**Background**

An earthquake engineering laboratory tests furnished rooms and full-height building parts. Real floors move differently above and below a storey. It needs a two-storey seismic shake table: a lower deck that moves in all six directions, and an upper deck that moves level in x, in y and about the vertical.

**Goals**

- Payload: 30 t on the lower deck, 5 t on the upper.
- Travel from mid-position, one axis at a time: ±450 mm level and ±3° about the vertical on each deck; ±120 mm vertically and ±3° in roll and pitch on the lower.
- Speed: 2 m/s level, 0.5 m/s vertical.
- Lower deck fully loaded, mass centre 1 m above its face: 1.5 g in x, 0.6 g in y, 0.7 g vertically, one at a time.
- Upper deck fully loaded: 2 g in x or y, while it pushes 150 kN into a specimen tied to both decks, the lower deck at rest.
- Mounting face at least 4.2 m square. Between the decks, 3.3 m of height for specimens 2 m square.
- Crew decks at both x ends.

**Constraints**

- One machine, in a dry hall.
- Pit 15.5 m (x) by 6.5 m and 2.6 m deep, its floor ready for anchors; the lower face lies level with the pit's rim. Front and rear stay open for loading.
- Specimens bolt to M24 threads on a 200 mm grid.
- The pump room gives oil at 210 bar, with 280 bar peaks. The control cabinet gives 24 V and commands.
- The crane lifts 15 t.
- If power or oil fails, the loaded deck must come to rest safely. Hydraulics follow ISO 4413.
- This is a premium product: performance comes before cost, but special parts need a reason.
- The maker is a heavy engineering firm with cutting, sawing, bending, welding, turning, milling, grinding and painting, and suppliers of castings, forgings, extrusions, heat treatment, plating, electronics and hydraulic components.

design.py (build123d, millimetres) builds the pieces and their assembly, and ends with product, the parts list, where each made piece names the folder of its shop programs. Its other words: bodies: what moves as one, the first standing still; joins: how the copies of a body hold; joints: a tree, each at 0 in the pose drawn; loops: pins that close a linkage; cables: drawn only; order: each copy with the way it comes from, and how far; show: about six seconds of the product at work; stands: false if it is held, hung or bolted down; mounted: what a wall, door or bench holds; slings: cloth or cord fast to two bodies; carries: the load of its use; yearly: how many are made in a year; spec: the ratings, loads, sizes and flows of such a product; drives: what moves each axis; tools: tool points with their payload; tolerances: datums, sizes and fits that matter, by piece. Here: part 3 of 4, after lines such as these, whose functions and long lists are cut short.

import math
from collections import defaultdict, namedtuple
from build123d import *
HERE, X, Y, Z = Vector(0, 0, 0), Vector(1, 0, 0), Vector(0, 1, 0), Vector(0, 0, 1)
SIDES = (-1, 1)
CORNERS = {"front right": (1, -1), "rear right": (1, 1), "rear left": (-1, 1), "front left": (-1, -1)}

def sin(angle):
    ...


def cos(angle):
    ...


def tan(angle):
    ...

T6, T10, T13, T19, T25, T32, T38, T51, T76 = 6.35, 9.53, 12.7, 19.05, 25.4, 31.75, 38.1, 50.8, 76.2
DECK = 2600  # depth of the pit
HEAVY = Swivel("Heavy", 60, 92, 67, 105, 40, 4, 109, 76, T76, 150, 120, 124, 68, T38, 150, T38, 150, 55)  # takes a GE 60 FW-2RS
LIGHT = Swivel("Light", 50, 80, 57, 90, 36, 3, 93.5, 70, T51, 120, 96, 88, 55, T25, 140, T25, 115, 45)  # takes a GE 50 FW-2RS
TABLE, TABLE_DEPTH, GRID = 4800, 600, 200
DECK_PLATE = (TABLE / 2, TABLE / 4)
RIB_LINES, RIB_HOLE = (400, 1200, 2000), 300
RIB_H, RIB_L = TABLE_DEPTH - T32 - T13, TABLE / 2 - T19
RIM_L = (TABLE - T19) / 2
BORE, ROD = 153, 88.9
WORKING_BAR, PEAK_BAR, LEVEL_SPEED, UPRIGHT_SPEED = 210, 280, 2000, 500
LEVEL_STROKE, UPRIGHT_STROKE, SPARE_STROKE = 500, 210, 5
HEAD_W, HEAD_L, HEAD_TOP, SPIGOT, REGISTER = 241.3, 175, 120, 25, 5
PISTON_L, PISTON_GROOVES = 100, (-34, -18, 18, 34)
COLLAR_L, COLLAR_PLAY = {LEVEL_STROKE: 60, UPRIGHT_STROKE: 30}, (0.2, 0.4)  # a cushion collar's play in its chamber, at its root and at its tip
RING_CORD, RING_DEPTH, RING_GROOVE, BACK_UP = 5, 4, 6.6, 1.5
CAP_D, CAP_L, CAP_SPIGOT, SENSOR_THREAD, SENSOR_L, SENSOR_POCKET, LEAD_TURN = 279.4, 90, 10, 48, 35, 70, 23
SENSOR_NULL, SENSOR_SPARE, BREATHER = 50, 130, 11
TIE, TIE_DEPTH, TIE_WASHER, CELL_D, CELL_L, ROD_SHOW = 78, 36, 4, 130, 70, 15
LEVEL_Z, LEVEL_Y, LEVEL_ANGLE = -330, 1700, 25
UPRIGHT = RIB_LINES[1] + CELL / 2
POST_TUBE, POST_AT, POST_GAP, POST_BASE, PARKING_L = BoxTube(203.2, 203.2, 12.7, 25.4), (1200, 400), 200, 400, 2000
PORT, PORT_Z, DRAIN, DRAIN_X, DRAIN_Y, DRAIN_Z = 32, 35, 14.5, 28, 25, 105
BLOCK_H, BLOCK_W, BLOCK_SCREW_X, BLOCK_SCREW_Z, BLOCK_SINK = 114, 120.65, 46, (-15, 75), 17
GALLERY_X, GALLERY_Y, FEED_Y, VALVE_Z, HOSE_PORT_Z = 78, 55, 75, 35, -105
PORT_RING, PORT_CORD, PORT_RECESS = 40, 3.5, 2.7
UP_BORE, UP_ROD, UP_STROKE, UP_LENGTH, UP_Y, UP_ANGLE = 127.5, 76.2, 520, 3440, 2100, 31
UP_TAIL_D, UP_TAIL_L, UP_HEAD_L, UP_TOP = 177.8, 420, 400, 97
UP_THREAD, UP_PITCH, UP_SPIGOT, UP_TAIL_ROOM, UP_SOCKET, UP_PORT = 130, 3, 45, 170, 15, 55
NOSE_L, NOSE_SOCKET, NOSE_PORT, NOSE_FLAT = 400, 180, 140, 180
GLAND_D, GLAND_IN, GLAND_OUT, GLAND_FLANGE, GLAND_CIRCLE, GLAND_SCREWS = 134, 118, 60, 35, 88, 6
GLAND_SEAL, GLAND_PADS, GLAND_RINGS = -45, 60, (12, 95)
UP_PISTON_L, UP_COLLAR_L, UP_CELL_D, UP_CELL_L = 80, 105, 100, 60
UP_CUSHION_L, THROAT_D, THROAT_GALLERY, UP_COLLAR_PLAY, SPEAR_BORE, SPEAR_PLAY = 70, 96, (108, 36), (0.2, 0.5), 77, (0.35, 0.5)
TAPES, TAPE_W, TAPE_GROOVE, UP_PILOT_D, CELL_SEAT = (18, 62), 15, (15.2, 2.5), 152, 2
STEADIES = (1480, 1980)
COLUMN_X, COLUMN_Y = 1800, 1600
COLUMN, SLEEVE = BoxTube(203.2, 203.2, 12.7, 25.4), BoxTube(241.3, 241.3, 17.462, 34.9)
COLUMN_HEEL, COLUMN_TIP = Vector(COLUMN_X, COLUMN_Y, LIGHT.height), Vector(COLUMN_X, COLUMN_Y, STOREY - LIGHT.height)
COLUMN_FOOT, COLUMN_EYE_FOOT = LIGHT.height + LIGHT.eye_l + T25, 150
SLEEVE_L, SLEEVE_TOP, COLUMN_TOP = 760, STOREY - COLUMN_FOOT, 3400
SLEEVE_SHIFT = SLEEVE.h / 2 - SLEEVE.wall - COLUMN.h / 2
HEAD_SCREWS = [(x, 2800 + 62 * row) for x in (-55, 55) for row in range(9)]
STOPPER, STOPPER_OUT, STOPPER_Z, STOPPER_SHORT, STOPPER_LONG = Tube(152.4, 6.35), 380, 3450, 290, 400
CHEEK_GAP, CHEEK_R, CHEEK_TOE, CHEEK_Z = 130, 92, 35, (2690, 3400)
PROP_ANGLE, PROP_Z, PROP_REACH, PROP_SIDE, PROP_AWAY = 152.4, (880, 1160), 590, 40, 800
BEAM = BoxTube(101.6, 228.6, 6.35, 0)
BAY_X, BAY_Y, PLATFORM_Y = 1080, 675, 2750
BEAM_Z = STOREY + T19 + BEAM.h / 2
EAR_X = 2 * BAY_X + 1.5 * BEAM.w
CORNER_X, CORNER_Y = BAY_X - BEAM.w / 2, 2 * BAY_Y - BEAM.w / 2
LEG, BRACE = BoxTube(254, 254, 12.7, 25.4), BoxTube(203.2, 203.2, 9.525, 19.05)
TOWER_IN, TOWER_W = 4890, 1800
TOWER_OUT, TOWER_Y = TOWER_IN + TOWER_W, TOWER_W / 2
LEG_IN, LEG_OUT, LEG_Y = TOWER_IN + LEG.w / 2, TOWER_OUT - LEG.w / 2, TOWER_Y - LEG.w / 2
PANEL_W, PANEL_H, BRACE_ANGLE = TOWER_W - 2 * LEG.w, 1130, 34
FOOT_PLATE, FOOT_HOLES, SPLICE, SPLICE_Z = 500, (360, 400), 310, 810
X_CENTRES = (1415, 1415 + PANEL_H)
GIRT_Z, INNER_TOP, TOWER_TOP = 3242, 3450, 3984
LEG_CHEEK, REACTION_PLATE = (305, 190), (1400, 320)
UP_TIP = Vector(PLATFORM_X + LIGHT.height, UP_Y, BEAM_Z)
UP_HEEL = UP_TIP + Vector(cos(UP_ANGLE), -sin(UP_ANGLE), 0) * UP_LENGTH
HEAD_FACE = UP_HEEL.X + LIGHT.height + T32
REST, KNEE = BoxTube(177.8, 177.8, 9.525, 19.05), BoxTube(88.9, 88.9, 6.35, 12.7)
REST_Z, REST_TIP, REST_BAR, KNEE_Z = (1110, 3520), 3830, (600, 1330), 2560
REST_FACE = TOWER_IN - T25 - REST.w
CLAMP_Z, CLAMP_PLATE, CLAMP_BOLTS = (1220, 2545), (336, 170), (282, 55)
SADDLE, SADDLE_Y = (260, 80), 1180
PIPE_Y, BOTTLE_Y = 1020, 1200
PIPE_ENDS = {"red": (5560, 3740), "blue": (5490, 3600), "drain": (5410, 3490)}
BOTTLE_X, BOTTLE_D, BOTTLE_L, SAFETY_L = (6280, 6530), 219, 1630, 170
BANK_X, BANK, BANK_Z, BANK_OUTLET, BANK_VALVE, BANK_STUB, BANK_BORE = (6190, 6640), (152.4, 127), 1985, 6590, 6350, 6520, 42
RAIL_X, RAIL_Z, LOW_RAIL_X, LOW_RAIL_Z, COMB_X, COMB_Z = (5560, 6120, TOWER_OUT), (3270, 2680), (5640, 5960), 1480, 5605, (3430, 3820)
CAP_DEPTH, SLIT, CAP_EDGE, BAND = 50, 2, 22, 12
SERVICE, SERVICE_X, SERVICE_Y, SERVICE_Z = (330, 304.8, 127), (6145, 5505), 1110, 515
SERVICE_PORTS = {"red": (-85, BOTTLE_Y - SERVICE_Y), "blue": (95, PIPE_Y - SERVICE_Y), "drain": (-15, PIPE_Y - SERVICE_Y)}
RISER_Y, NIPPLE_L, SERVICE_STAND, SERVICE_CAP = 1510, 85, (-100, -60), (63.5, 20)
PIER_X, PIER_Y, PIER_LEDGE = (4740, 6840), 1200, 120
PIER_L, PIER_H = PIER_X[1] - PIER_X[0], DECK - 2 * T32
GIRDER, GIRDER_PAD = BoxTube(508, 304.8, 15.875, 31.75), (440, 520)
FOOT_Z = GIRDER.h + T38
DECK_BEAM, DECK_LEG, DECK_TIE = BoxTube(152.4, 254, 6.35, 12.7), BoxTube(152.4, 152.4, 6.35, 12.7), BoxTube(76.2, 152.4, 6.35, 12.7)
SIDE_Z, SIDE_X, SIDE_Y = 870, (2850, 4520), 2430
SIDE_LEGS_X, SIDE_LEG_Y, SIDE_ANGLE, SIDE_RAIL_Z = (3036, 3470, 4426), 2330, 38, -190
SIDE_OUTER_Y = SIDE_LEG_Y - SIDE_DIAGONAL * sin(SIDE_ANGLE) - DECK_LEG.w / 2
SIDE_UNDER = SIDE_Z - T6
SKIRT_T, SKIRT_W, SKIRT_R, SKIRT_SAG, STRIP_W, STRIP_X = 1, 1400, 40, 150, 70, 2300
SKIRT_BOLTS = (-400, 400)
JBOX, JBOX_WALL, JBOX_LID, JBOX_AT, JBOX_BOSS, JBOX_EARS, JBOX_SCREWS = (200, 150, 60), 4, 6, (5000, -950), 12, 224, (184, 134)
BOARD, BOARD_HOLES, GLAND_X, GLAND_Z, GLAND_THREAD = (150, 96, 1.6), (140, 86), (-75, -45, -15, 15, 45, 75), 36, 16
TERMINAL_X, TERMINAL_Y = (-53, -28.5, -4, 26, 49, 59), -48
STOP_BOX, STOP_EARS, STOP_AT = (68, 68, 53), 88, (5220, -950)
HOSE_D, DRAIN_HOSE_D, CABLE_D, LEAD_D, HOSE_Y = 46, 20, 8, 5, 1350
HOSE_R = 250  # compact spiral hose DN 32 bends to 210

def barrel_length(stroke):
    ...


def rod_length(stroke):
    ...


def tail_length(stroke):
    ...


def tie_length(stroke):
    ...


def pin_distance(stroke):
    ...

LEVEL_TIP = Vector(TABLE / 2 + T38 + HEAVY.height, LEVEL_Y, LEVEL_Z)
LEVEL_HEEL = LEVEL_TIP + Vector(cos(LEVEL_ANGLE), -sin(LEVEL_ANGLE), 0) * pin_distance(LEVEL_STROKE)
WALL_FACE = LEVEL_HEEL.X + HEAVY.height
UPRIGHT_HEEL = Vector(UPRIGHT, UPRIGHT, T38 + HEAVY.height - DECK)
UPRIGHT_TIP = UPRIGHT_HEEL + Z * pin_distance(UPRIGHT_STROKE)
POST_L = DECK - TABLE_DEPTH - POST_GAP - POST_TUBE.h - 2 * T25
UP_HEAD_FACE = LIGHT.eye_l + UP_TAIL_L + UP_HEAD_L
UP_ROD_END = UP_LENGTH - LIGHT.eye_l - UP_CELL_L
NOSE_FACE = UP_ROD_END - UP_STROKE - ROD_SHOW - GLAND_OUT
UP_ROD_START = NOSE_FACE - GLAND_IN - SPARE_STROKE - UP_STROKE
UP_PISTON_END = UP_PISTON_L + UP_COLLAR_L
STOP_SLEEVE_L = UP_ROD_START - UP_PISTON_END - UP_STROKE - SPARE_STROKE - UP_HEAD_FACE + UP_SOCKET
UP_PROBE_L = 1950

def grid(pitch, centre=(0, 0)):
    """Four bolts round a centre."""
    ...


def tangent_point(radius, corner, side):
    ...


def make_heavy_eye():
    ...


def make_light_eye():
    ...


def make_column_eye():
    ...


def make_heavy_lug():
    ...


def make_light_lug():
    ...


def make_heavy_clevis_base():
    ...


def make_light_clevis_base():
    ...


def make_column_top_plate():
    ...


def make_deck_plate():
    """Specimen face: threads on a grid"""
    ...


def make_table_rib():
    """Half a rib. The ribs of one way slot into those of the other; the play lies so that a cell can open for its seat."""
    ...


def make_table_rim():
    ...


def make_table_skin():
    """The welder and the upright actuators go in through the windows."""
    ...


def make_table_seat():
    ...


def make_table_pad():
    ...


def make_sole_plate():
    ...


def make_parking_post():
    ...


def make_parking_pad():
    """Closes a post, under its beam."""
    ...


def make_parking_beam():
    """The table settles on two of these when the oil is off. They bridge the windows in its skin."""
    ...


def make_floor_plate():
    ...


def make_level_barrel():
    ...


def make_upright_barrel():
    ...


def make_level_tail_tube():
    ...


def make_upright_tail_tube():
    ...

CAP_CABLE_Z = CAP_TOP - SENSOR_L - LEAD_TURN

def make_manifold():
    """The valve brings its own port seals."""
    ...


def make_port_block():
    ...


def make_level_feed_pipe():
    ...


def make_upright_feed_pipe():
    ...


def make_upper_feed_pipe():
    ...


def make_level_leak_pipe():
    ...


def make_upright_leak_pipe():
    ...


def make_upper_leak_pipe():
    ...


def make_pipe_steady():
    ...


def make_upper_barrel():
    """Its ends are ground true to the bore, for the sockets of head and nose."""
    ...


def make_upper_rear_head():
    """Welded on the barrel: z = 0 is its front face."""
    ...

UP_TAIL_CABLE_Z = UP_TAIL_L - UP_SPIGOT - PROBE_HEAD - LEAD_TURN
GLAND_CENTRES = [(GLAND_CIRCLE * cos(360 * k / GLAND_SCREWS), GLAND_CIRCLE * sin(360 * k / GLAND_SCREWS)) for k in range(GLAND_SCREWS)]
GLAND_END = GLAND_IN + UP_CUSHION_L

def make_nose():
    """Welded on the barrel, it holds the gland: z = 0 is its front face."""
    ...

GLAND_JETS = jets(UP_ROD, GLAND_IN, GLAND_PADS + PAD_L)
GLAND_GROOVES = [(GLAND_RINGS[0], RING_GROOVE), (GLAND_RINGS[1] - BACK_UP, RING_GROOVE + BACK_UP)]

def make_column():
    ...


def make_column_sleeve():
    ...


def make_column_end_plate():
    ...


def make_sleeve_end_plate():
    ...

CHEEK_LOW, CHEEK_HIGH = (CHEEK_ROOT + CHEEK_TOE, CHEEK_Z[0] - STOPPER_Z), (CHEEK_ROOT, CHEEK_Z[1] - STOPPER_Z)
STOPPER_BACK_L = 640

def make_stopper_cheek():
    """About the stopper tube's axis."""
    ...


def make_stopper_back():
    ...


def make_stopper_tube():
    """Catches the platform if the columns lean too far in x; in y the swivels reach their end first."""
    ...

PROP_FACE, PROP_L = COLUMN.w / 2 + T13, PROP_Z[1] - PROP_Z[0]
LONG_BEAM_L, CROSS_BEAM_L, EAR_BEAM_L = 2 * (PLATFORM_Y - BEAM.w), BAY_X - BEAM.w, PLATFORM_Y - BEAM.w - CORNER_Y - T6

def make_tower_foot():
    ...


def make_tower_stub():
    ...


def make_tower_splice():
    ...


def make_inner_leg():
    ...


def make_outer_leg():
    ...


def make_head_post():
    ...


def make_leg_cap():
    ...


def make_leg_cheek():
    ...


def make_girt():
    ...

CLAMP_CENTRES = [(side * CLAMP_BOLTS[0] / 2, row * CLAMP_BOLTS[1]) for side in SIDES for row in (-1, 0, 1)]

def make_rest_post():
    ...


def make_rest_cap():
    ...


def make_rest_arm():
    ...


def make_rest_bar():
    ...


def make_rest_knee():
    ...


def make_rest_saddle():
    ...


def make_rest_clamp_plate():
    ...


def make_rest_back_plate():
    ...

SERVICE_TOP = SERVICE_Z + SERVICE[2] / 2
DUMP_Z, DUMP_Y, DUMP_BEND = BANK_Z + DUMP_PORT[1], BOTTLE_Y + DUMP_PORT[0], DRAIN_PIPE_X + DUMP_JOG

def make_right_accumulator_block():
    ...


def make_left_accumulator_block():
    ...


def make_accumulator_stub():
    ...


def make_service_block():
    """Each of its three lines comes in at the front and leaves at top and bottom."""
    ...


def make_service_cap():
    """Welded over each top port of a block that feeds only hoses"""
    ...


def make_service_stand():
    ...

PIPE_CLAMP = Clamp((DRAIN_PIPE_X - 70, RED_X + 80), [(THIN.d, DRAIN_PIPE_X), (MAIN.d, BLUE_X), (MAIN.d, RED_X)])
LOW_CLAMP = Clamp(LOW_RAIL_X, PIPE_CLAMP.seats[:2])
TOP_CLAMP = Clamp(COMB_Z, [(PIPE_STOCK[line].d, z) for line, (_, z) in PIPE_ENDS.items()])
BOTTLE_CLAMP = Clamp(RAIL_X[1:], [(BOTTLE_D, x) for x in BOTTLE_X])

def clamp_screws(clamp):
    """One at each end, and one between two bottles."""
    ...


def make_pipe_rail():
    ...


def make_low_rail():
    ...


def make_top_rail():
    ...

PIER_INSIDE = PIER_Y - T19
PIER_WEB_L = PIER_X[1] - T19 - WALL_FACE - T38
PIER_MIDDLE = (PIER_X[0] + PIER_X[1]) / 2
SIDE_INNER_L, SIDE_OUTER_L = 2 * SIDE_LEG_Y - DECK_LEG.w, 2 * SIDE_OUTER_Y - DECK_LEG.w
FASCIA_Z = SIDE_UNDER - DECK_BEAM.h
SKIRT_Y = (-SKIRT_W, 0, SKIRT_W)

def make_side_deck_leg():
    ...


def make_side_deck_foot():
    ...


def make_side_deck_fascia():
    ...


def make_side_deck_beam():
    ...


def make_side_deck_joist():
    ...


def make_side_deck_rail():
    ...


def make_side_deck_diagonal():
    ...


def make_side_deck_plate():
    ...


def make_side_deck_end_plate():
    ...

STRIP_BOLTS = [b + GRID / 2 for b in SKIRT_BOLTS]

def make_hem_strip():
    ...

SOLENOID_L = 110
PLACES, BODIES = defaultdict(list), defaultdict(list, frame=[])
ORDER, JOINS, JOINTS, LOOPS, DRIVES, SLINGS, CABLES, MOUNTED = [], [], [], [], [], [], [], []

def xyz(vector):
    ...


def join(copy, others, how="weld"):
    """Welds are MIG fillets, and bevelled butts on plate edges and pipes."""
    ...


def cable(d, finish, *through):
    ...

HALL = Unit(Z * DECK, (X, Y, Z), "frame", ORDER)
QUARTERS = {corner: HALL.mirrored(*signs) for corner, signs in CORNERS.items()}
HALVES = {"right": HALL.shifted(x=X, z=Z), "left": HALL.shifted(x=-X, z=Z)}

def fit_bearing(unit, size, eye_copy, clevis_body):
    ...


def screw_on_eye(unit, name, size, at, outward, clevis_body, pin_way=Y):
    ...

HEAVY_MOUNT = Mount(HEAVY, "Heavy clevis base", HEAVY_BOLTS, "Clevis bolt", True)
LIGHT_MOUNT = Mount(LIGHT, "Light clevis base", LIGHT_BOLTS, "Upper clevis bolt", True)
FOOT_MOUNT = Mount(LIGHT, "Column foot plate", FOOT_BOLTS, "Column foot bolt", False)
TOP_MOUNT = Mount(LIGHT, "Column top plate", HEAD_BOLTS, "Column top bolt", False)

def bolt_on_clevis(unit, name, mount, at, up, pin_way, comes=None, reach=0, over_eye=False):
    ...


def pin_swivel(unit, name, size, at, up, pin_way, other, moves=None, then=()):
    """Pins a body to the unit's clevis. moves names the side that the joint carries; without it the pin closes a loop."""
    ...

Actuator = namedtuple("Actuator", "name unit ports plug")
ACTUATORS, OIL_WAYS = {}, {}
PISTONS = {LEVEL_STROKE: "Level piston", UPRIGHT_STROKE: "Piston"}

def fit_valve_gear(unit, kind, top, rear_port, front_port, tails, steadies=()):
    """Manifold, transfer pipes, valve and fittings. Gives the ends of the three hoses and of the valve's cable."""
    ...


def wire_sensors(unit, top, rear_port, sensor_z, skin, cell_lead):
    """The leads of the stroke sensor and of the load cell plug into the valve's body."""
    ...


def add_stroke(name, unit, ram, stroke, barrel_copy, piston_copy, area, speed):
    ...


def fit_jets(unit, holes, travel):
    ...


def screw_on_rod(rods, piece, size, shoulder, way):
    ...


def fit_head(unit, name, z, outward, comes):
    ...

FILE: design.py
def lower_actuator(quarter, name, kind, stroke, speed, heel, tip, top, tails, pin_way):
    unit = quarter.aside(name, heel, f"{name} cylinder", y=top, z=tip - heel)
    ram, length = unit.shifted(body=f"{name} rod"), pin_distance(stroke)
    tail = HEAVY.eye_l + CAP_L
    rear = tail + tail_length(stroke) - REGISTER + HEAD_L
    front, tie_end = rear + barrel_length(stroke), tail - TIE_DEPTH + tie_length(stroke)
    ties, shoulder = grid((2 * TIE, 2 * TIE)), PISTON_L / 2 + COLLAR_L[stroke]
    unit.put("End cap", Z * HEAVY.eye_l)
    unit.put(f"{kind} stroke sensor", Z * (tail + CAP_SPIGOT), Z * 50)
    unit.put(f"{kind} tail tube", Z * tail, Z * (2 * stroke + SENSOR_SPARE + 30), x=-Y, z=Z)
    fit_head(unit, f"{name} rear head", rear, -1, Z * 250)
    barrel_copy = unit.put(f"{kind} barrel", Z * rear, Z * 50)
    rods = ram.aside(f"{name} rods", Z * (rear + front) / 2)
    piston_copy = rods.put(PISTONS[stroke])
    rods.put("Heavy piston seal", HERE, Z * PISTON_L)
    for way in (Z, -Z):
        screw_on_rod(rods, f"{kind} rod", HEAVY, shoulder, way)
    rods.put("Position magnet", Z * -(shoulder + rod_length(stroke)), Z * -30)
    unit.fit(rods, Z * (front - tail - stroke + 20))
    fit_head(unit, f"{name} front head", front, 1, Z * (HEAD_L + stroke + 60))
    unit.step([unit.place(f"{kind} tie rod", (x, y, tie_end)) for x, y in ties], Z * tie_length(stroke))
    for piece, z in (("Tie washer", 0), ("Tie nut", TIE_WASHER)):
        unit.step([unit.place(piece, (x, y, front + HEAD_L + z)) for x, y in ties], Z * 50)
    ram.put("Heavy load cell", Z * (length - HEAVY.eye_l - CELL_L), Z * (HEAVY.stud + 10))
    screw_on_eye(ram, f"{name} rod eye", HEAVY, Z * length, Z, "table", pin_way)
    screw_on_eye(unit, f"{name} tail eye", HEAVY, HERE, -Z, "frame", pin_way)
    ports, plug = fit_valve_gear(unit, kind, HEAD_TOP, rear - PORT_Z, front + PORT_Z, unit.local(unit.origin + quarter.way(tails)))
    over, cell = HEAD_TOP + BLOCK_H + 12, length - HEAVY.eye_l - CELL_L / 2
    loop = [ram.lead((0, CELL_D / 2 + 16, cell), Y)]
    if kind == "Upright":  # close to the rod through the table's window, with its slack below
        loop += [ram.lead((-90, 145, cell - 130), -Z), unit.lead((-95, over + 330, front - 130), -Z)]
    else:
        loop += [unit.lead((-30, over + stroke, front + HEAD_L + stroke / 4), -Z), unit.lead((-45, over, front), -Z)]
    wire_sensors(unit, HEAD_TOP, rear - PORT_Z, HEAVY.eye_l + CAP_CABLE_Z, CAP_D / 2, loop)
    ACTUATORS[name] = Actuator(name, unit, ports, plug)
    return unit, (name, unit, ram, stroke, barrel_copy, piston_copy, math.pi / 4 * (BORE**2 - ROD**2), speed)


def upper_actuator(quarter, name):
    unit = quarter.aside(name, UP_HEEL, f"{name} cylinder", y=Z, z=UP_TIP - UP_HEEL)
    ram, nose = unit.shifted(body=f"{name} rod"), unit.shifted(Z * NOSE_FACE, y=Y, z=-Z)
    head = unit.put("Upper rear head", Z * UP_HEAD_FACE, y=Y, z=-Z)
    unit.put("Stop sleeve", Z * (UP_HEAD_FACE - UP_SOCKET), Z * 50, [head])
    barrel_copy = unit.put("Upper barrel", Z * (UP_HEAD_FACE - UP_SOCKET), Z * (STOP_SLEEVE_L + 20), [head])
    nose.put("Nose", HERE, Z * -(NOSE_SOCKET + 20), [barrel_copy])
    unit.put("Upper stroke sensor", Z * (UP_HEAD_FACE - UP_HEAD_L - UP_SPIGOT), Z * -(UP_PROBE_L + 20))
    unit.put("Upper tail", Z * LIGHT.eye_l, Z * -UP_TAIL_ROOM)
    rods = ram.aside(f"{name} rods", Z * (UP_ROD_START - UP_PISTON_END))
    piston_copy = rods.put("Upper piston")
    rods.put("Light piston seal", Z * UP_PISTON_L / 2, Z * -(UP_PISTON_L + UP_CUSHION_L))
    rods.wind("Guide tape", *[Z * (z - TAPE_W / 2) for z in TAPES])
    rods.put("Position magnet", Z * -UP_CUSHION_L, Z * -30)
    screw_on_rod(rods, "Upper rod", LIGHT, UP_PISTON_END, Z)
    unit.fit(rods, Z * (NOSE_FACE - UP_ROD_START + UP_PISTON_END + UP_CUSHION_L + 20))
    gland = nose.aside(f"{name} gland")
    gland.put("Gland")
    fit_jets(gland, GLAND_JETS, UP_CUSHION_L + 20)
    for z in GLAND_RINGS:
        gland.put("Gland O-ring", Z * (z + RING_GROOVE / 2), Z * (GLAND_END - z + 20))
    gland.wind("Gland back-up ring", Z * GLAND_GROOVES[1][0])
    gland.put("Light rod seal", Z * (GLAND_SEAL + 0.5), Z * -40)
    unit.fit(gland, Z * (UP_ROD_END - NOSE_FACE + GLAND_END + 20))
    nose.screws("Gland screw", [(x, y, -GLAND_FLANGE) for x, y in GLAND_CENTRES], -Z)
    ram.put("Rod O-ring", Z * (UP_ROD_END - PORT_RECESS / 2), Z * 20)
    ram.put("Light load cell", Z * UP_ROD_END, Z * (LIGHT.stud + 10), y=-Y, z=Z)
    screw_on_eye(ram, f"{name} rod eye", LIGHT, Z * UP_LENGTH, Z, "platform")
    screw_on_eye(unit, f"{name} tail eye", LIGHT, HERE, -Z, "frame")
    outward = unit.local(unit.origin + quarter.way((sin(UP_ANGLE), cos(UP_ANGLE), 0)))
    ports, plug = fit_valve_gear(unit, "Upper", UP_TOP, UP_HEAD_FACE - UP_PORT, NOSE_FACE - NOSE_PORT, outward, STEADIES)
    loop = [ram.lead((0, -UP_CELL_D / 2 - 16, UP_ROD_END + UP_CELL_L / 2), -Y), unit.lead((-70, -UP_STROKE, NOSE_FACE + UP_STROKE / 2), -Z), unit.lead((-125, 0, NOSE_FACE - 30), Y), unit.lead((-70, UP_TOP + FEED_Y, NOSE_FACE - NOSE_L), -Z)]
    wire_sensors(unit, UP_TOP, UP_HEAD_FACE - UP_PORT, LIGHT.eye_l + UP_TAIL_CABLE_Z, UP_TAIL_D / 2, loop)
    ACTUATORS[name] = Actuator(name, unit, ports, plug)
    return unit, (name, unit, ram, UP_STROKE, barrel_copy, piston_copy, math.pi / 4 * (UP_BORE**2 - UP_ROD**2), LEVEL_SPEED)  # rated by its weaker, pulling side


def mount_actuator(quarter, built, mount, heel, up, pin_way, reach=0):
    """Bolts the rear clevis down, and pins the actuator in it."""
    unit, stroke = built
    bolt_on_clevis(quarter, f"{unit.name} rear clevis", mount, heel, up, pin_way, reach=reach)
    quarter.fit(unit, quarter.local(quarter.origin + unit.way(Z * (250 + reach))))
    pin_swivel(quarter, f"{unit.name} swivel", mount.size, heel, up, pin_way, unit.body, unit.body, [Y * -200, up * reach] if reach else ())
    add_stroke(*stroke)


# Piers and towers


def build_pier(half, name):
    pier, middle = half.aside(f"{name} pier"), -DECK / 2
    bases, tops = [], []
    for side in (pier.mirrored(1, sy) for sy in SIDES):
        base = side.put("Pier base", (PIER_MIDDLE, 0, T32 / 2 - DECK), Y * 50, bases)
        wall = side.put("Pier wall", X * (WALL_FACE + T38 / 2), Z * 50, [base], x=Y, y=Z)
        web = side.put("Pier web", (WALL_FACE + T38 + PIER_WEB_L / 2, LEVEL_HEEL.Y, middle), Z * 50, [base, wall], x=X, y=Z)
        back = side.put("Pier back", (PIER_X[1] - T19 / 2, PIER_INSIDE / 2, middle), X * 50, [base, web], x=Y, y=Z)
        rear = side.put("Pier rear side", (PIER_L / 2, PIER_Y - T19 / 2, 0), Y * 50, [base, wall, back], x=X, y=Z)
        front = side.put("Pier front side", Y * (PIER_Y - T25 / 2), Y * 50, [base, rear], x=X, y=Z)
        tops.append(side.put("Pier top", (PIER_MIDDLE, PIER_Y / 2, -T32 / 2), Z * 50, [wall, back, rear, front, *tops]))
        bases.append(base)
    for x in (LEG_IN, LEG_OUT):
        girder = pier.put("Girder", (x, T13 - PIER_Y, GIRDER.h / 2), Z * 50, tops, x=X, z=Y)
        for sy in SIDES:
            pier.put("Girder cap", (x, sy * (PIER_Y - T13 / 2), GIRDER.h / 2), Y * sy * 50, [girder], x=X, y=Z)
            pier.put("Girder pad", (x, sy * LEG_Y, GIRDER.h + T38 / 2), Z * 50, [girder])
    half.fit(pier, Z * 100)
    MOUNTED.extend(bases)
    return dict(zip(SIDES, tops))


def build_parking(half, name):
    """Two posts, and the beam on which the table settles."""
    frame, tops = half.aside(f"{name} parking frame"), []
    for sy in SIDES:
        post = frame.mirrored(1, sy).shifted((*POST_AT, T25 - DECK))
        MOUNTED.append(post.put("Floor plate", Z * -T25 / 2, Z * -50))
        post_copy = post.put("Parking post", HERE, Z * 50, MOUNTED[-1:], x=X, z=Z)
        tops.append(post.put("Parking pad", Z * (POST_L + T25 / 2), Z * 50, [post_copy]))
    frame.put("Parking beam", (POST_AT[0], -PARKING_L / 2, -TABLE_DEPTH - POST_GAP - POST_TUBE.h / 2), Z * 50, tops, x=X, z=Y)
    half.fit(frame, Z * 50)


def weld_cross(tower, centre, across, outward, legs):
    """One brace runs through; two halves butt against it."""
    reach = across * PANEL_W / 2
    rise, comes = Z * PANEL_W / 2 * tan(BRACE_ANGLE), outward * 300
    whole = tower.put("Brace", centre - reach - rise, comes, legs, x=Z * cos(BRACE_ANGLE) - across * sin(BRACE_ANGLE), z=reach + rise)
    for side, leg in zip((1, -1), legs):
        tower.put("Half brace", centre + (rise - reach) * side, comes, [leg, whole], x=(Z * cos(BRACE_ANGLE) + across * sin(BRACE_ANGLE)) * -side, z=(reach - rise) * side)
    return whole


def weld_leg(side, x, piece, top):
    at = Vector(x, LEG_Y, 0)
    foot = side.put("Tower foot", at + Z * (FOOT_Z + T38 / 2), Z * -50)
    stub = side.put("Tower stub", at + Z * (FOOT_Z + T38), Z * 50, [foot], x=X, z=Z)
    splice = side.put("Tower splice", at + Z * (SPLICE_Z + T32 / 2), Z * 50, [stub])
    leg = side.put(piece, at + Z * (SPLICE_Z + T32), Z * 50, [splice], x=-Y, z=Z)
    side.put("Leg cap", at + Z * (top + T10 / 2), Z * 50, [leg])
    return leg


def build_tower(half, name):
    tower, head_z, post_x = half.aside(f"{name} tower"), TOWER_TOP - LEG.h / 2, HEAD_FACE + LEG.w / 2
    inner, outer, posts, rails = [], [], [], {}
    for sy in SIDES:
        side = tower.mirrored(1, sy)
        legs = [weld_leg(side, LEG_IN, "Inner leg", INNER_TOP), weld_leg(side, LEG_OUT, "Outer leg", TOWER_TOP)]
        girt = side.put("Girt", (TOWER_IN + LEG.w, LEG_Y, GIRT_Z), Y * 300, legs, x=-Y, z=X)
        crosses = [weld_cross(side, Vector(TOWER_IN + TOWER_W / 2, LEG_Y, z), X, Y, legs) for z in X_CENTRES]
        post = side.put("Head post", (post_x, LEG_Y, GIRT_Z + LEG.h / 2), Z * 50, [girt], x=X, z=Z)
        side.put("Leg cap", (post_x, LEG_Y, TOWER_TOP + T10 / 2), Z * 50, [post])
        side.put("Head beam", (HEAD_FACE + LEG.w, LEG_Y, head_z), Y * 300, [post, legs[1]], x=-Z, z=X)
        side.put("Leg cheek", (TOWER_IN + LEG_CHEEK[0] / 2, TOWER_Y + T10 / 2, INNER_TOP - LEG_CHEEK[1] / 2), Y * 50, [legs[0]], x=X, y=Z)
        rails[sy] = [side.put("Pipe rail", (0, PIPE_Y, z), Y * 50, [legs[1], *more]) for z, more in zip(RAIL_Z, ([girt], []))]
        rails[sy] += [side.put("Low rail", (0, PIPE_Y, LOW_RAIL_Z), Y * 50, crosses[:1]), side.put("Top rail", (COMB_X, PIPE_Y, 0), Y * 50, [post], x=Z, y=Y)]
        rails[sy].append(side.put("Accumulator stub", (BANK_STUB, TOWER_Y, BANK_Z), Y * 50, legs[1:], x=-Z, z=Y))
        for members, member in zip((inner, outer, posts), (*legs, post)):
            members.append(member)
    for x, legs, outward in ((LEG_IN, inner, -X), (LEG_OUT, outer, X)):
        tower.put("Girt", (x, -PANEL_W / 2, GIRT_Z), outward * 300, legs, x=-outward, z=Y)
        for z in X_CENTRES:
            weld_cross(tower, Vector(x, 0, z), Y, outward, legs)
    heads = [tower.put("Girt", (x, -PANEL_W / 2, head_z), Z * 300, legs, x=-Z, z=Y) for x, legs in ((LEG_OUT, outer), (post_x, posts))]
    tower.put("Reaction plate", (HEAD_FACE - T32 / 2, 0, BEAM_Z), X * -50, [heads[1], *posts], x=Y, y=Z)
    half.fit(tower, Z * 100)
    half.screws("Tower bolt", [(x, y, FOOT_Z + T38) for leg_x in (LEG_IN, LEG_OUT) for sy in SIDES for x, y in grid(FOOT_HOLES, (leg_x, sy * LEG_Y))], Z)
    return rails


def clamp_on_rest(quarter, corner):
    rest = quarter.aside(f"{corner} rest", Y * LEG_Y)
    post_x, bar_x, top = REST_FACE + REST.w / 2, REST_TIP + REST.w / 2, REST_Z[1] - REST.h / 2
    post = rest.put("Rest post", (post_x, 0, REST_Z[0]), x=X, z=Z)
    for z, way in zip(REST_Z, (-Z, Z)):
        rest.put("Rest cap", Vector(post_x, 0, z) + way * T6 / 2, way * 50, [post])
    arm = rest.put("Rest arm", (REST_FACE, 0, top), X * -50, [post], x=-Z, z=-X)
    bar = rest.put("Rest bar", (bar_x, REST_BAR[0] - LEG_Y, top), X * -50, [arm], x=X, z=Y)
    for y, way in zip(REST_BAR, (-Y, Y)):
        rest.put("Rest cap", Vector(bar_x, y - LEG_Y, top) + way * T6 / 2, way * 50, [bar], x=X, y=Z)
    rest.put("Rest knee", (REST_FACE, 0, KNEE_Z), Y * 150, [post, bar], x=X + Z, z=Z - X)
    rest.put("Rest saddle", (bar_x, SADDLE_Y - LEG_Y, REST_Z[1]), Z * 50, [bar], x=Y, y=Z)
    for z in CLAMP_Z:
        rest.put("Rest clamp plate", (TOWER_IN - T25 / 2, 0, z), X * 50, [post], x=Y, y=Z)
    quarter.fit(rest, X * -50)
    for z in CLAMP_Z:
        back = quarter.shifted((TOWER_IN + LEG.w + T25 / 2, LEG_Y, z), x=Y, y=Z)
        back.put("Rest back plate", comes=X * 400)
        quarter.screws("Rest bolt", [(TOWER_IN + LEG.w + T25, LEG_Y + y, z + dz) for y, dz in CLAMP_CENTRES], X)


# Pipework

RISERS = {"red": "Pressure riser", "blue": "Return riser", "drain": "Drain riser"}
NIPPLES = {"red": "Hose nipple", "blue": "Hose nipple", "drain": "Drain nipple"}
HOSES = {"red": HOSE_D, "blue": HOSE_D, "drain": DRAIN_HOSE_D}


def weld_service_block(quarter, x, pier_top):
    at, under = Vector(x, SERVICE_Y, SERVICE_Z), Z * SERVICE[2] / -2
    group = quarter.aside(f"service block {len(PLACES['Service block']) + 1}")
    block_copy = group.put("Service block", at)
    for line, port in SERVICE_PORTS.items():
        group.along(NIPPLES[line], at + port + under, -Z, Z * -50, [block_copy])
        group.put(RISERS[line], X * (x + port[0]), Y * 50, [block_copy], x=Y, z=Z)
    stand = group.put("Service stand", (x + SERVICE_STAND[0], SERVICE_Y + SERVICE_STAND[1], 0), Z * -50, [block_copy], x=-Y, z=Z)
    quarter.fit(group, Y * 400)
    join(stand, [pier_top])
    return block_copy


def fit_cap(unit, piece, clamp, pipes):
    join(unit.put(piece, HERE, Y * 150), pipes, "clamp")
    unit.screws("Clamp screw", [(x, SLIT + CAP_DEPTH, 0) for x in clamp_screws(clamp)], Y)


def lay_pipework(quarter, hand, pier_top, stub):
    outer, inner = [weld_service_block(quarter, x, pier_top) for x in SERVICE_X]
    for x, y in SERVICE_PORTS.values():
        quarter.along("Service cap", (SERVICE_X[1] + x, SERVICE_Y + y, SERVICE_TOP), Z, Z * 50, [inner])
    side = "Right" if hand > 0 else "Left"
    bank = quarter.put(f"{side} accumulator block", (BANK_X[0], BOTTLE_Y, BANK_Z), Y * 50, [stub], x=X, z=Z)
    pipes = {
        "drain": quarter.put("Drain pipe", Y * PIPE_Y, Y * 350, [outer], x=X, z=Z),
        "blue": quarter.put("Return pipe", Y * PIPE_Y, Y * 350, [outer], x=X, z=Z),
        "red": quarter.put(f"{side} pressure pipe", Y * PIPE_Y, Y * 350, [bank], x=X, z=Z),
    }
    quarter.put("Pressure link", Y * BOTTLE_Y, Y * 150, [bank, outer], x=X, z=Z)
    quarter.put("Dump line", Z * DUMP_Z, Y * 350, [bank, pipes["drain"]])
    for line, (x, z) in PIPE_ENDS.items():
        quarter.along(NIPPLES[line], (x, PIPE_Y, z), -X, X * -50, [pipes[line]])
    quarter.put("Dump valve", (BANK_VALVE, BOTTLE_Y, BANK_Z - BANK[1] / 2), Z * -40, x=X, z=-Z)
    bottles = []
    for x in BOTTLE_X:
        quarter.put("Safety block", (x, BOTTLE_Y, BANK_Z + BANK[1] / 2), Z * 40, x=X, z=Z)
        bottles.append(quarter.along("Frame accumulator", (x, BOTTLE_Y, BANK_Z + BANK[1] / 2 + SAFETY_L), Z, [Z * 30, Y * 250]))
    for z in RAIL_Z:
        fit_cap(quarter.shifted((0, PIPE_Y, z)), "Pipe cap", PIPE_CLAMP, pipes.values())
        fit_cap(quarter.shifted((0, BOTTLE_Y, z)), "Bottle band", BOTTLE_CLAMP, bottles)
    fit_cap(quarter.shifted((0, PIPE_Y, LOW_RAIL_Z)), "Low cap", LOW_CLAMP, [pipes["drain"], pipes["blue"]])
    fit_cap(quarter.shifted((COMB_X, PIPE_Y, 0), x=Z, y=Y), "Top cap", TOP_CLAMP, pipes.values())


# Table, columns and platform


def build_table():
    table = HALL.aside("table", body="table")
    quarters, rib_z = {corner: table.mirrored(*signs) for corner, signs in CORNERS.items()}, -T32 - RIB_H / 2
    rows = (DECK_PLATE[1] / 2, 1.5 * DECK_PLATE[1])
    decks, ribs, rims = {}, {}, {}
    for sx, sy in CORNERS.values():
        for row, y in enumerate(rows):
            beside = [decks[key] for key in ((-sx, sy, row), (sx, sy, 0) if row else (sx, -sy, 0)) if key in decks]
            decks[sx, sy, row] = table.put("Deck plate", (sx * DECK_PLATE[0] / 2, sy * y, -T32 / 2), Z * -50, beside)
    for sx, sy in CORNERS.values():
        for k, line in enumerate(RIB_LINES):
            ribs[sx, sy, "x", k] = table.put("Table rib", (0, sy * line, rib_z), Z * -50, [decks[sx, sy, min(k, 1)]], x=X * sx, y=-Z)
    for sx, sy in CORNERS.values():
        for k, line in enumerate(RIB_LINES):
            crossed = [ribs[sx, sy, "x", j] for j in range(len(RIB_LINES))]
            ribs[sx, sy, "y", k] = table.put("Table rib", (sx * line, 0, rib_z), Z * -RIB_H, [decks[sx, sy, 0], decks[sx, sy, 1], *crossed], x=Y * sy, y=Z)
        table.put("Table seat", (sx * UPRIGHT, sy * UPRIGHT, UPRIGHT_TIP.Z + HEAVY.height + T38 / 2), Z * -RIB_H, [ribs[sx, sy, way, k] for way in "xy" for k in (1, 2)], x=Y, y=X)
    for out in (X, Y, -X, -Y):
        for side in SIDES:
            at = out * (TABLE - T19) / 2 + Z.cross(out) * (side * RIM_L / 2 - T19 / 2) + Z * rib_z
            sx, sy, way = math.copysign(1, at.X), math.copysign(1, at.Y), "x" if out.X else "y"
            rims[sx, sy, way] = table.put("Table rim", at, out * 50, [decks[sx, sy, 1], *[ribs[sx, sy, way, k] for k in range(len(RIB_LINES))]], x=Z.cross(out), y=Z)
    for corner, (sx, sy) in CORNERS.items():
        for row, y in enumerate(rows):
            under = [rims[sx, sy, "x"], rims[sx, sy, "y"]][: row + 1] + [ribs[sx, sy, "y", 1]]
            quarters[corner].put("Table skin", (DECK_PLATE[0] / 2, y, T13 / 2 - TABLE_DEPTH), Z * -50, under, x=X, y=-Y if row else Y)
        quarters[corner].put("Table pad", (TABLE / 2 + T38 / 2, LEVEL_Y, LEVEL_Z), X * 50, [rims[sx, sy, "x"]], x=Y, y=Z)
    for corner, quarter in quarters.items():
        bolt_on_clevis(quarter, f"{corner} upright top clevis", HEAVY_MOUNT, UPRIGHT_TIP, -Z, X, Z * -TABLE_DEPTH)
        bolt_on_clevis(quarter, f"{corner} column foot", FOOT_MOUNT, COLUMN_HEEL, Z, Y)
    HALL.fit(table, Z * 1000)
    return decks[1, 1, 0]


def build_column(quarter, corner):
    column = quarter.aside(f"{corner} column", (COLUMN_X, COLUMN_Y, 0), f"{corner} column")
    end, foot = column.put("Column end plate", Z * (COLUMN_FOOT - T25 / 2)), column.shifted(Z * COLUMN_HEEL.Z, y=-Z, z=Y)
    foot_eye = foot.put("Column eye", HERE, Y * 50, [end])
    column.put("Column", Z * COLUMN_FOOT, Z * 50, [end], y=Y, z=Z)
    fit_bearing(foot, LIGHT, foot_eye, "table")
    head = column.aside(f"{corner} column head", Y * -SLEEVE_SHIFT)
    end, top = head.put("Sleeve end plate", Z * (SLEEVE_TOP + T25 / 2)), head.shifted((0, SLEEVE_SHIFT, COLUMN_TIP.Z), y=Z, z=Y)
    top_eye = top.put("Column eye", HERE, Y * 50, [end])
    sleeve = head.put("Column sleeve", Z * (SLEEVE_TOP - SLEEVE_L), Z * -50, [end], y=Y, z=Z)
    slope = (Vector(tangent_point(CHEEK_R, CHEEK_LOW, 1)) - Vector(CHEEK_LOW)).normalized()
    for out, across in ((-X, Y), (-Y, X)):
        axis = out * STOPPER_OUT + Z * STOPPER_Z
        arm = head.shifted(axis, x=out, y=Z)
        cheeks = [arm.put("Stopper cheek", Z * side * (CHEEK_GAP + T10) / 2, X * 50, [sleeve]) for side in SIDES]
        arm.put("Stopper back", Vector(CHEEK_LOW) + slope * (STOPPER_BACK_L / 2 + 20) + Z.cross(slope) * 10, slope.cross(Z) * 50, cheeks, x=slope, y=Z)
        head.along("Stopper tube", axis - across * STOPPER_SHORT, across, across * (STOPPER_SHORT + CHEEK_GAP), cheeks)
    fit_bearing(top, LIGHT, top_eye, "platform")
    column.fit(head, Z * SLEEVE_L)
    column.screws("Sleeve screw", [(x, SLEEVE.h / 2 - SLEEVE_SHIFT, z) for x, z in HEAD_SCREWS], Y)
    quarter.fit(column, Z * 200)
    pin_swivel(quarter, f"{corner} column foot", LIGHT, COLUMN_HEEL, Z, Y, column.body, column.body, [X * -700])

def stand_prop(quarter, corner, hand):
    """Bolted to column and table until the upper actuators hold the platform, and lifted off before a test."""
    prop = quarter.aside(f"{corner} prop", (COLUMN_X, COLUMN_Y, 0), f"{corner} prop", x=-X if hand > 0 else -Y, z=Z)
    foot = prop.put("Prop foot", Z * T13 / 2)
    legs = [prop.put("Prop leg", aside * PROP_SIDE, Z * 50, [foot], x=out, y=Z) for out, aside in ((X, Y), (Y, X))]
    prop.put("Prop angle", (PROP_FACE, PROP_FACE, PROP_Z[0]), Z * PROP_L, legs, x=-X, z=Z)
    quarter.fit(prop, (Z - X - Y) * 200)
    JOINTS.append({"name": prop.name, "type": "slide", "on": "table", "moves": prop.body, "at": xyz(prop.origin), "axis": xyz(quarter.way((-1, -3, 0)).normalized()), "range": [0, PROP_AWAY], "loose": True})


def build_platform():
    platform = HALL.aside("platform", Z * BEAM_Z, "platform")
    end_y, bays, rows = PLATFORM_Y - BEAM.w / 2, range(-2, 3), range(-3, 4)
    longs, crosses = {}, {}
    for i in bays:
        longs[i] = platform.put("Platform long beam", (i * BAY_X, -LONG_BEAM_L / 2, 0), Z * 300, y=Z, z=Y)
    for i in bays[:-1]:
        for j in rows:
            crosses[i, j] = platform.put("Platform cross beam", (i * BAY_X + BEAM.w / 2, j * BAY_Y, 0), Z * 300, [longs[i], longs[i + 1]], y=Z, z=X)
    ends = {sy: platform.put("Platform end beam", (-sy * EAR_X, sy * end_y, 0), Y * sy * 50, longs.values(), x=Y * -sy, z=X * sy) for sy in SIDES}
    for corner, (sx, sy) in CORNERS.items():
        quarter, ear_x = platform.mirrored(sx, sy), EAR_X - BEAM.w / 2
        ear = quarter.put("Platform ear beam", (ear_x, CORNER_Y + T6, 0), X * 50, [longs[2 * sx], ends[sy]], y=Z, z=Y)
        quarter.put("Platform ear cap", (ear_x, CORNER_Y + T6 / 2, 0), Y * -50, [ear], x=X, y=Z)
        pad = quarter.put("Platform ear pad", (EAR_X + T38 / 2, UP_Y, 0), X * 50, [ear, ends[sy]], x=Y, y=Z)
        round_it = [pad, ends[sy], longs[sx], longs[2 * sx], crosses[1 if sx > 0 else -2, 2 * sy]]
        bottom = quarter.put("Platform bottom plate", Z * -(BEAM.h + T19) / 2, Z * -50, round_it)
        quarter.put("Platform backing", (COLUMN_X, COLUMN_Y, (T38 - BEAM.h) / 2), Z * 300, [bottom])
        quarter.put("Platform top plate", Z * (BEAM.h + T10) / 2, Z * 50, round_it)
    for corner, signs in CORNERS.items():
        bolt_on_clevis(platform.mirrored(*signs).shifted(Z * -BEAM_Z), f"{corner} column top", TOP_MOUNT, COLUMN_TIP, -Z, Y)
    HALL.fit(platform, Z * 600)
    return longs[0]


# Side decks, skirts and electrics


def build_side_deck(half, name):
    deck, legs = half.aside(f"{name} side deck"), {}
    places = [(SIDE_LEGS_X[0], SIDE_LEG_Y), (SIDE_LEGS_X[1], SIDE_LEG_Y), (SIDE_LEGS_X[2], SIDE_OUTER_Y)]
    for sy in SIDES:
        side = deck.mirrored(1, sy)
        for k, (x, y) in enumerate(places):
            MOUNTED.append(side.put("Side deck foot", (x, y, T25 / 2 - DECK), Z * -50))
            legs[sy, k] = side.put("Side deck leg", (x, y, T25 - DECK), Z * 50, MOUNTED[-1:], x=X, z=Z)
        for z in (SIDE_UNDER - DECK_LEG.h / 2, SIDE_RAIL_Z):
            side.put("Side deck rail", (SIDE_LEGS_X[0] + DECK_LEG.w / 2, SIDE_LEG_Y, z), Y * 200, [legs[sy, 0], legs[sy, 1]], x=-Z, z=X)
        start = (SIDE_LEGS_X[1] + DECK_LEG.w / 2, SIDE_LEG_Y, SIDE_UNDER - DECK_TIE.h / 2)
        legs[sy, 3] = side.put("Side deck diagonal", start, Z * 200, [legs[sy, 1], legs[sy, 2]], x=(-sin(SIDE_ANGLE), -cos(SIDE_ANGLE), 0), z=(cos(SIDE_ANGLE), -sin(SIDE_ANGLE), 0))
    beam_z = SIDE_UNDER - DECK_BEAM.h / 2
    beams = [
        deck.put("Side deck fascia", (SIDE_LEGS_X[0], -SIDE_INNER_L / 2, beam_z), Z * 300, [legs[sy, 0] for sy in SIDES], y=Z, z=Y),
        deck.put("Side deck beam", (SIDE_LEGS_X[2], -SIDE_OUTER_L / 2, beam_z), Z * 300, [legs[sy, 2] for sy in SIDES], y=Z, z=Y),
    ]
    joists = {k: deck.put("Side deck joist", (SIDE_LEGS_X[0] + DECK_LEG.w / 2, k * SIDE_Y / 2, SIDE_UNDER - DECK_TIE.h / 2), Z * 200, beams, y=Z, z=X) for k in (-1, 0, 1)}
    for sy in SIDES:
        side = deck.mirrored(1, sy)
        side.put("Side deck plate", Z * (SIDE_Z - T6 / 2), Z * 50, [*beams, joists[0], joists[sy]])
        side.put("Side deck end plate", Z * (SIDE_Z - T6 / 2), Z * 50, [*beams, joists[sy], legs[sy, 3]])
    half.fit(deck, Z * 3500)


def hang_skirts(half):
    for y in SKIRT_Y:
        panel = half.shifted(Y * y)
        hem, edge = panel.shifted((SIDE_LEGS_X[0], 0, FASCIA_Z - SKIRT_T)), panel.shifted((STRIP_X, 0, SKIRT_T), "table")
        SLINGS.append([panel.shifted(body="table").put("Skirt", HERE, (Z - X) * 100), "frame", "table"])
        hem.put("Hem strip", Z * -T6 / 2, [Z * -50, X * 230])
        hem.screws("Hem bolt", [(0, b, -T6) for b in SKIRT_BOLTS], -Z)
        edge.put("Skirt strip", Z * T6 / 2, Z * 50)
        edge.screws("Skirt bolt, thread lock", [(0, b, T6) for b in STRIP_BOLTS], Z)


def fit_electrics(quarter):
    """Gives the start of each cable: from its terminal on the board, out through its gland."""
    box = quarter.shifted((JBOX_AT[0], PIER_Y, JBOX_AT[1]), y=Z, z=Y)
    box.put("Junction box", HERE, Z * 50)
    box.screws("Box screw", [(side * JBOX_EARS / 2, 0, JBOX_WALL) for side in SIDES], Z)
    box.step([box.place("Cable gland", (x, -JBOX[1] / 2, GLAND_Z), x=X, z=-Y) for x in GLAND_X], Y * -20)
    box.put("Valve driver board", Z * JBOX_BOSS, Z * JBOX[2])
    box.screws("Board screw", [(x, y, JBOX_BOSS + BOARD[2]) for x, y in grid(BOARD_HOLES)], Z)
    box.put("Junction box lid", Z * (JBOX[2] + JBOX_LID / 2), Z * 50)
    box.screws("Lid screw", [(x, y, JBOX[2] + JBOX_LID) for x, y in grid(JBOX_SCREWS)], Z)
    stop = quarter.shifted((STOP_AT[0], PIER_Y, STOP_AT[1]), y=Z, z=Y)
    stop.step([stop.place("Stop station"), stop.place("Stop button", Z * STOP_BOX[2])], Z * 50)
    stop.screws("Lid screw", [(side * STOP_EARS / 2, 0, 4) for side in SIDES], Z)
    starts = [[box.lead((terminal, TERMINAL_Y, JBOX_BOSS + 8), -Y), box.lead((x, -JBOX[1] / 2 + 6, GLAND_Z), -Y), box.lead((x, -JBOX[1] / 2 - 40, GLAND_Z), -Y)] for x, terminal in zip(GLAND_X, TERMINAL_X)]
    return dict(zip(("level", "upright", "upper", "supply", "dump", "stop"), starts))


def run_hoses(quarter, corner):
    """Pressure, return and drain to each of the corner's three actuators, with a free loop before each."""
    level, upright, upper = [ACTUATORS[f"{corner} {kind}"] for kind in ("level", "upright", "upper")]
    go, rear = quarter.lead, (LEVEL_HEEL - LEVEL_TIP).normalized()
    for k, (line, (dx, dy)) in enumerate(SERVICE_PORTS.items()):
        drops = []
        for x in SERVICE_X:
            over_the_edge = [go((x + dx, PIER_Y - 15, 133), (0, sin(70), -cos(70)))] if dy < 0 else []
            drops.append([go((x + dx, SERVICE_Y + dy, SERVICE_Z - SERVICE[2] / 2 - NIPPLE_L), -Z), *over_the_edge, go((x + dx, HOSE_Y, -100), -Z)])
        end, low = quarter.local(Vector(level.ports[line][1])), -1320 - 0.9 * dx
        under, rise, aside = Vector(end.X, end.Y, low), (end.Z - low) / 2, Z.cross(rear)
        loop = [go(under, rear), go(under + (rear + Z) * rise, Z)] if line != "drain" else [go(under - rear * HOSE_R, rear), go(under + Z * HOSE_R, Z)]
        centre = under + aside * HOSE_R
        centre += rear * (HOSE_Y - HOSE_R - centre.Y) / rear.Y
        turn = [go(centre + Y * HOSE_R, -X), go(centre - X * HOSE_R, -Y), go(centre - aside * HOSE_R, rear)]
        cable(HOSES[line], "black rubber", *drops[1], go((SERVICE_X[1] + dx, HOSE_Y, low + 350), -Z), go((SERVICE_X[1] + dx - 350, HOSE_Y, low), -X), *turn, *loop, level.ports[line])
        end, floor, y = quarter.local(Vector(upright.ports[line][1])), 70 - DECK, HOSE_Y + 55 * (1 - k)
        bend = [go(end + (150, 150, 0), -X)] if line == "drain" else []
        cable(HOSES[line], "black rubber", *drops[0], go((SERVICE_X[0] + dx, y, floor + 350), -Z), go((SERVICE_X[0] + dx - 350, y, floor), -X), go((PIER_X[0] - 600, y, floor), -X),
              go((TABLE / 2 + 400, y + 550, floor), -X), go((TABLE / 2, y + 600, floor + 400), Z), *bend, upright.ports[line])
        (x, z), end = PIPE_ENDS[line], quarter.local(Vector(upper.ports[line][1]))
        loop = [go((x - 310, PIPE_Y - 60, z + 280), Z), go(end + (110, 100, 260), (-1, -1, 0))] if line == "drain" else [go((x - 550 + 40 * k, PIPE_Y + 130 + 40 * k, z + 270 - 60 * k), (-0.5, 0.3 * (k - 1), 1))]
        cable(HOSES[line], "black rubber", go((x - NIPPLE_L, PIPE_Y, z), -X), *loop, upper.ports[line])


def run_cables(quarter, corner, starts):
    level, upright, upper = [ACTUATORS[f"{corner} {kind}"] for kind in ("level", "upright", "upper")]
    go, y, low, floor, leg = quarter.lead, PIER_Y + GLAND_Z, JBOX_AT[1] - 320, 45 - DECK, (LEG_IN + GIRDER.w / 2 + 40, LEG_Y - LEG.w / 2 - 55)
    cable(CABLE_D, "grey rubber", *starts["level"], go((PIER_X[0] - 60, y, low + 110), -X), go((PIER_X[0] - 200, PIER_Y - 130, low + 170), -Y), *level.plug)
    cable(CABLE_D, "grey rubber", *starts["upright"], go((JBOX_AT[0] - 100, y, floor + 250), -Z), go((JBOX_AT[0] - 350, y, floor), -X), go((TABLE / 2 + 300, UPRIGHT + 600, floor), (-1, 0.4, 0)),
          go((UPRIGHT + 200, UPRIGHT + 750, floor + 600), Z), *upright.plug)
    cable(CABLE_D, "grey rubber", *starts["upper"], go((JBOX_AT[0] + 100, y + 50, low - 40), X), go((leg[0], y + 50, low + 150), Z), go((leg[0], y + 50, -80), Z), go((leg[0], y - 70, 40), -Y),
          go((leg[0], leg[1] + 150, 40), -Y), go((*leg, 190), Z), go((*leg, TOWER_TOP + 120), Z), go((leg[0] - 300, leg[1] + 20, TOWER_TOP + 300), -X), *upper.plug)
    cable(CABLE_D, "grey rubber", *starts["supply"], go((JBOX_AT[0], y, low - 250), -Z), go((JBOX_AT[0], RISER_Y, low - 900), -Z), go((JBOX_AT[0], RISER_Y, -DECK), -Z))
    cable(CABLE_D, "grey rubber", *starts["dump"], go((JBOX_AT[0] + 200, y, low), X), go((LEG_OUT - 150, y, low), X), go((LEG_OUT + 160, y + 40, FOOT_Z), Z),
          go((LEG_OUT + 160, y + 40, BANK_Z - 500), Z), go((LEG_OUT, y + 30, BANK_Z - 200), -X), go((BANK_VALVE + 115, BOTTLE_Y, BANK_Z - BANK[1] / 2 - SOLENOID_L + 35), -X))
    cable(CABLE_D, "grey rubber", *starts["stop"], go((JBOX_AT[0] + 100, y + 20, low + 80), X), go((STOP_AT[0], y, low + 180), Z), go((STOP_AT[0], PIER_Y + 26, STOP_AT[1] - STOP_BOX[1] / 2), Z))


def erect():
    """The machine, in the order in which it is put up. Gives the copies that carry the two specimens."""
    for name, half in HALVES.items():
        tops, rails = build_pier(half, name), build_tower(half, name)
        build_parking(half, name)
        for corner, (sx, sy) in CORNERS.items():
            if name in corner:
                lay_pipework(QUARTERS[corner], sx * sy, tops[sx * sy], rails[sx * sy][-1])
    for corner, quarter in QUARTERS.items():
        MOUNTED.append(quarter.put("Sole plate", (UPRIGHT, UPRIGHT, T38 / 2 - DECK), Z * 50, x=Y, y=X))
        upright = lower_actuator(quarter, f"{corner} upright", "Upright", UPRIGHT_STROKE, UPRIGHT_SPEED, UPRIGHT_HEEL, UPRIGHT_TIP, Y, X, X)
        mount_actuator(quarter, upright, HEAVY_MOUNT, UPRIGHT_HEEL, Z, X)
        level = lower_actuator(quarter, f"{corner} level", "Level", LEVEL_STROKE, LEVEL_SPEED, LEVEL_HEEL, LEVEL_TIP, -Z, (LEVEL_HEEL - LEVEL_TIP).normalized(), Y)
        mount_actuator(quarter, level, HEAVY_MOUNT, LEVEL_HEEL, -X, Z, reach=WALL_FACE - PIER_X[0] + 100)
    deck_copy = build_table()
    for k, (corner, (sx, sy)) in enumerate(CORNERS.items()):
        quarter = QUARTERS[corner].shifted(body="table")
        pin_swivel(quarter, "table swivel", HEAVY, UPRIGHT_TIP, -Z, X, f"{corner} upright rod", None if k else "table", [Y * -200, Z * -TABLE_DEPTH])
        bolt_on_clevis(quarter, f"{corner} level front clevis", HEAVY_MOUNT, LEVEL_TIP, X, Z, Y * 400, over_eye=True)
        pin_swivel(quarter, "", HEAVY, LEVEL_TIP, X, Z, f"{corner} level rod")
        build_column(quarter, corner)
        stand_prop(quarter, corner, sx * sy)
    for name, half in HALVES.items():
        build_side_deck(half, name)
        hang_skirts(half)
    for corner, quarter in QUARTERS.items():
        clamp_on_rest(quarter, corner)
        mount_actuator(quarter, upper_actuator(quarter, f"{corner} upper"), LIGHT_MOUNT, UP_HEEL, -X, -Z)
    beam_copy = build_platform()
    for k, corner in enumerate(CORNERS):
        quarter = QUARTERS[corner].shifted(body="platform")
        pin_swivel(quarter, "platform swivel", LIGHT, COLUMN_TIP, -Z, Y, f"{corner} column", moves=None if k else "platform")
        bolt_on_clevis(quarter, f"{corner} upper front clevis", LIGHT_MOUNT, UP_TIP, X, -Z, Y * 400, over_eye=True)
        pin_swivel(quarter, "", LIGHT, UP_TIP, X, -Z, f"{corner} upper rod")
    for corner, quarter in QUARTERS.items():
        run_hoses(quarter, corner)
        run_cables(quarter, corner, fit_electrics(quarter))
    return deck_copy, beam_copy


TABLE_CARRIER, PLATFORM_CARRIER = erect()


def held(swivels, *ways):
    return {f"{swivel}.{way}": 0 for swivel in swivels for way in ways or ("tilt", "lean", "turn")}


def of_corners(*names):
    return [f"{corner} {name}" for corner in CORNERS for name in names]


# What stands still while an actuator runs through its whole stroke. The uprights lift the table straight, the level actuators
# shift it in x, both with the platform square above it; the upper ones sway the platform in x over the resting table.
# No actuator runs alone, and in x the opposite pair reaches its end a little sooner: the controller stops at 500 of travel
COLUMN_SWIVELS, UPRIGHT_SWIVELS = [*of_corners("column foot"), "platform swivel"], [*of_corners("upright swivel"), "table swivel"]
NO_ROLL = held(of_corners("upright swivel"), "tilt") | held(of_corners("level swivel", "upper swivel"), "lean")
STILL = {
    "upright": held(COLUMN_SWIVELS + UPRIGHT_SWIVELS),
    "level": held(COLUMN_SWIVELS) | held(UPRIGHT_SWIVELS, "tilt", "turn") | held(of_corners("level swivel", "upper swivel"), "tilt"),
    "upper": held(COLUMN_SWIVELS, "tilt", "lean") | held(UPRIGHT_SWIVELS + of_corners("level swivel")) | dict.fromkeys(of_corners("upright", "level"), 0),
}
for joint in JOINTS:
    if joint["name"] in ACTUATORS:
        joint["after"] = NO_ROLL | STILL[joint["name"].split()[-1]]


def strokes(shift=(0, 0, 0), turn=(0, 0, 0), drift=(0, 0), twist=0):
    """Nine strokes for a pose: the table's shift and turn, and the platform's drift or twist over it. The rear left actuators follow by force balance."""
    storey = COLUMN_TIP.Z - COLUMN_HEEL.Z
    lean = math.hypot(*drift) + 2 * math.hypot(COLUMN_X, COLUMN_Y) * sin(twist / 2)
    table = Location(shift, turn)
    platform = table * Location((*drift, math.sqrt(storey**2 - lean**2) - storey), (0, 0, twist))
    move = {}
    for corner, (sx, sy) in CORNERS.items():
        for kind, heel, tip, pose in (("upright", UPRIGHT_HEEL, UPRIGHT_TIP, table), ("level", LEVEL_HEEL, LEVEL_TIP, table), ("upper", UP_HEEL, UP_TIP, platform)):
            heel, tip = [Vector(sx * p.X, sy * p.Y, p.Z) for p in (heel, tip)]
            if corner != "rear left":
                move[f"{corner} {kind}"] = round(((pose * Location(tip)).position - heel).length - (tip - heel).length, 2)
    return move


def copies(name, shape):
    return [place * shape for place in PLACES[name]]


if __name__ == "__main__":
    assembly = Compound(children=[
        *copies("Heavy eye", make_heavy_eye()),  # Heavy eye
        *copies("Light eye", make_light_eye()),  # Light eye
        *copies("Column eye", make_column_eye()),  # Column eye
        *copies("Heavy lug", make_heavy_lug()),  # Heavy lug
        *copies("Light lug", make_light_lug()),  # Light lug
        *copies("Heavy clevis base", make_heavy_clevis_base()),  # Heavy clevis base
        *copies("Light clevis base", make_light_clevis_base()),  # Light clevis base
        *copies("Column top plate", make_column_top_plate()),  # Column top plate
        *copies("Level barrel", make_level_barrel()),  # Level barrel
        *copies("Upright barrel", make_upright_barrel()),  # Upright barrel
        *copies("Level tail tube", make_level_tail_tube()),  # Level tail tube
        *copies("Upright tail tube", make_upright_tail_tube()),  # Upright tail tube
        *copies("Sole plate", make_sole_plate()),  # Sole plate
        *copies("Parking post", make_parking_post()),  # Parking post
        *copies("Parking pad", make_parking_pad()),  # Parking pad
        *copies("Parking beam", make_parking_beam()),  # Parking beam
        *copies("Floor plate", make_floor_plate()),  # Floor plate
        *copies("Column", make_column()),  # Column
        *copies("Column sleeve", make_column_sleeve()),  # Column sleeve
        *copies("Column end plate", make_column_end_plate()),  # Column end plate
        *copies("Sleeve end plate", make_sleeve_end_plate()),  # Sleeve end plate
        *copies("Stopper cheek", make_stopper_cheek()),  # Stopper cheek
        *copies("Stopper back", make_stopper_back()),  # Stopper back
        *copies("Stopper tube", make_stopper_tube()),  # Stopper tube
        *copies("Rest post", make_rest_post()),  # Rest post
        *copies("Rest cap", make_rest_cap()),  # Rest cap
        *copies("Rest arm", make_rest_arm()),  # Rest arm
        *copies("Rest bar", make_rest_bar()),  # Rest bar
        *copies("Rest knee", make_rest_knee()),  # Rest knee
        *copies("Rest saddle", make_rest_saddle()),  # Rest saddle
        *copies("Rest clamp plate", make_rest_clamp_plate()),  # Rest clamp plate
        *copies("Rest back plate", make_rest_back_plate()),  # Rest back plate
        *copies("Right accumulator block", make_right_accumulator_block()),  # Right accumulator block
        *copies("Left accumulator block", make_left_accumulator_block()),  # Left accumulator block
        *copies("Accumulator stub", make_accumulator_stub()),  # Accumulator stub
        *copies("Service block", make_service_block()),  # Service block
        *copies("Service cap", make_service_cap()),  # Service cap
        *copies("Service stand", make_service_stand()),  # Service stand
        *copies("Pipe rail", make_pipe_rail()),  # Pipe rail
        *copies("Low rail", make_low_rail()),  # Low rail
        *copies("Top rail", make_top_rail()),  # Top rail
        *copies("Side deck leg", make_side_deck_leg()),  # Side deck leg
        *copies("Side deck foot", make_side_deck_foot()),  # Side deck foot
        *copies("Side deck fascia", make_side_deck_fascia()),  # Side deck fascia
        *copies("Side deck beam", make_side_deck_beam()),  # Side deck beam
        *copies("Side deck joist", make_side_deck_joist()),  # Side deck joist
        *copies("Side deck rail", make_side_deck_rail()),  # Side deck rail
        *copies("Side deck diagonal", make_side_deck_diagonal()),  # Side deck diagonal
        *copies("Hem strip", make_hem_strip()),  # Hem strip
        *copies("Upper barrel", make_upper_barrel()),  # Upper barrel
        *copies("Upper rear head", make_upper_rear_head()),  # Upper rear head
        *copies("Nose", make_nose()),  # Nose
        *copies("Manifold", make_manifold()),  # Manifold
        *copies("Port block", make_port_block()),  # Port block
        *copies("Pipe steady", make_pipe_steady()),  # Pipe steady
        *copies("Level feed pipe", make_level_feed_pipe()),  # Level feed pipe
        *copies("Upright feed pipe", make_upright_feed_pipe()),  # Upright feed pipe
        *copies("Upper feed pipe", make_upper_feed_pipe()),  # Upper feed pipe
        *copies("Level leak pipe", make_level_leak_pipe()),  # Level leak pipe
        *copies("Upright leak pipe", make_upright_leak_pipe()),  # Upright leak pipe
        *copies("Upper leak pipe", make_upper_leak_pipe()),  # Upper leak pipe
        *copies("Deck plate", make_deck_plate()),  # Deck plate
        *copies("Table rib", make_table_rib()),  # Table rib
        *copies("Table rim", make_table_rim()),  # Table rim
        *copies("Table skin", make_table_skin()),  # Table skin
        *copies("Table seat", make_table_seat()),  # Table seat
        *copies("Table pad", make_table_pad()),  # Table pad
        *copies("Side deck plate", make_side_deck_plate()),  # Side deck plate
        *copies("Side deck end plate", make_side_deck_end_plate()),  # Side deck end plate
        *copies("Tower foot", make_tower_foot()),  # Tower foot
        *copies("Tower stub", make_tower_stub()),  # Tower stub
        *copies("Tower splice", make_tower_splice()),  # Tower splice
        *copies("Inner leg", make_inner_leg()),  # Inner leg
        *copies("Outer leg", make_outer_leg()),  # Outer leg
        *copies("Head post", make_head_post()),  # Head post
        *copies("Leg cap", make_leg_cap()),  # Leg cap
        *copies("Leg cheek", make_leg_cheek()),  # Leg cheek
        *copies("Girt", make_girt()),  # Girt
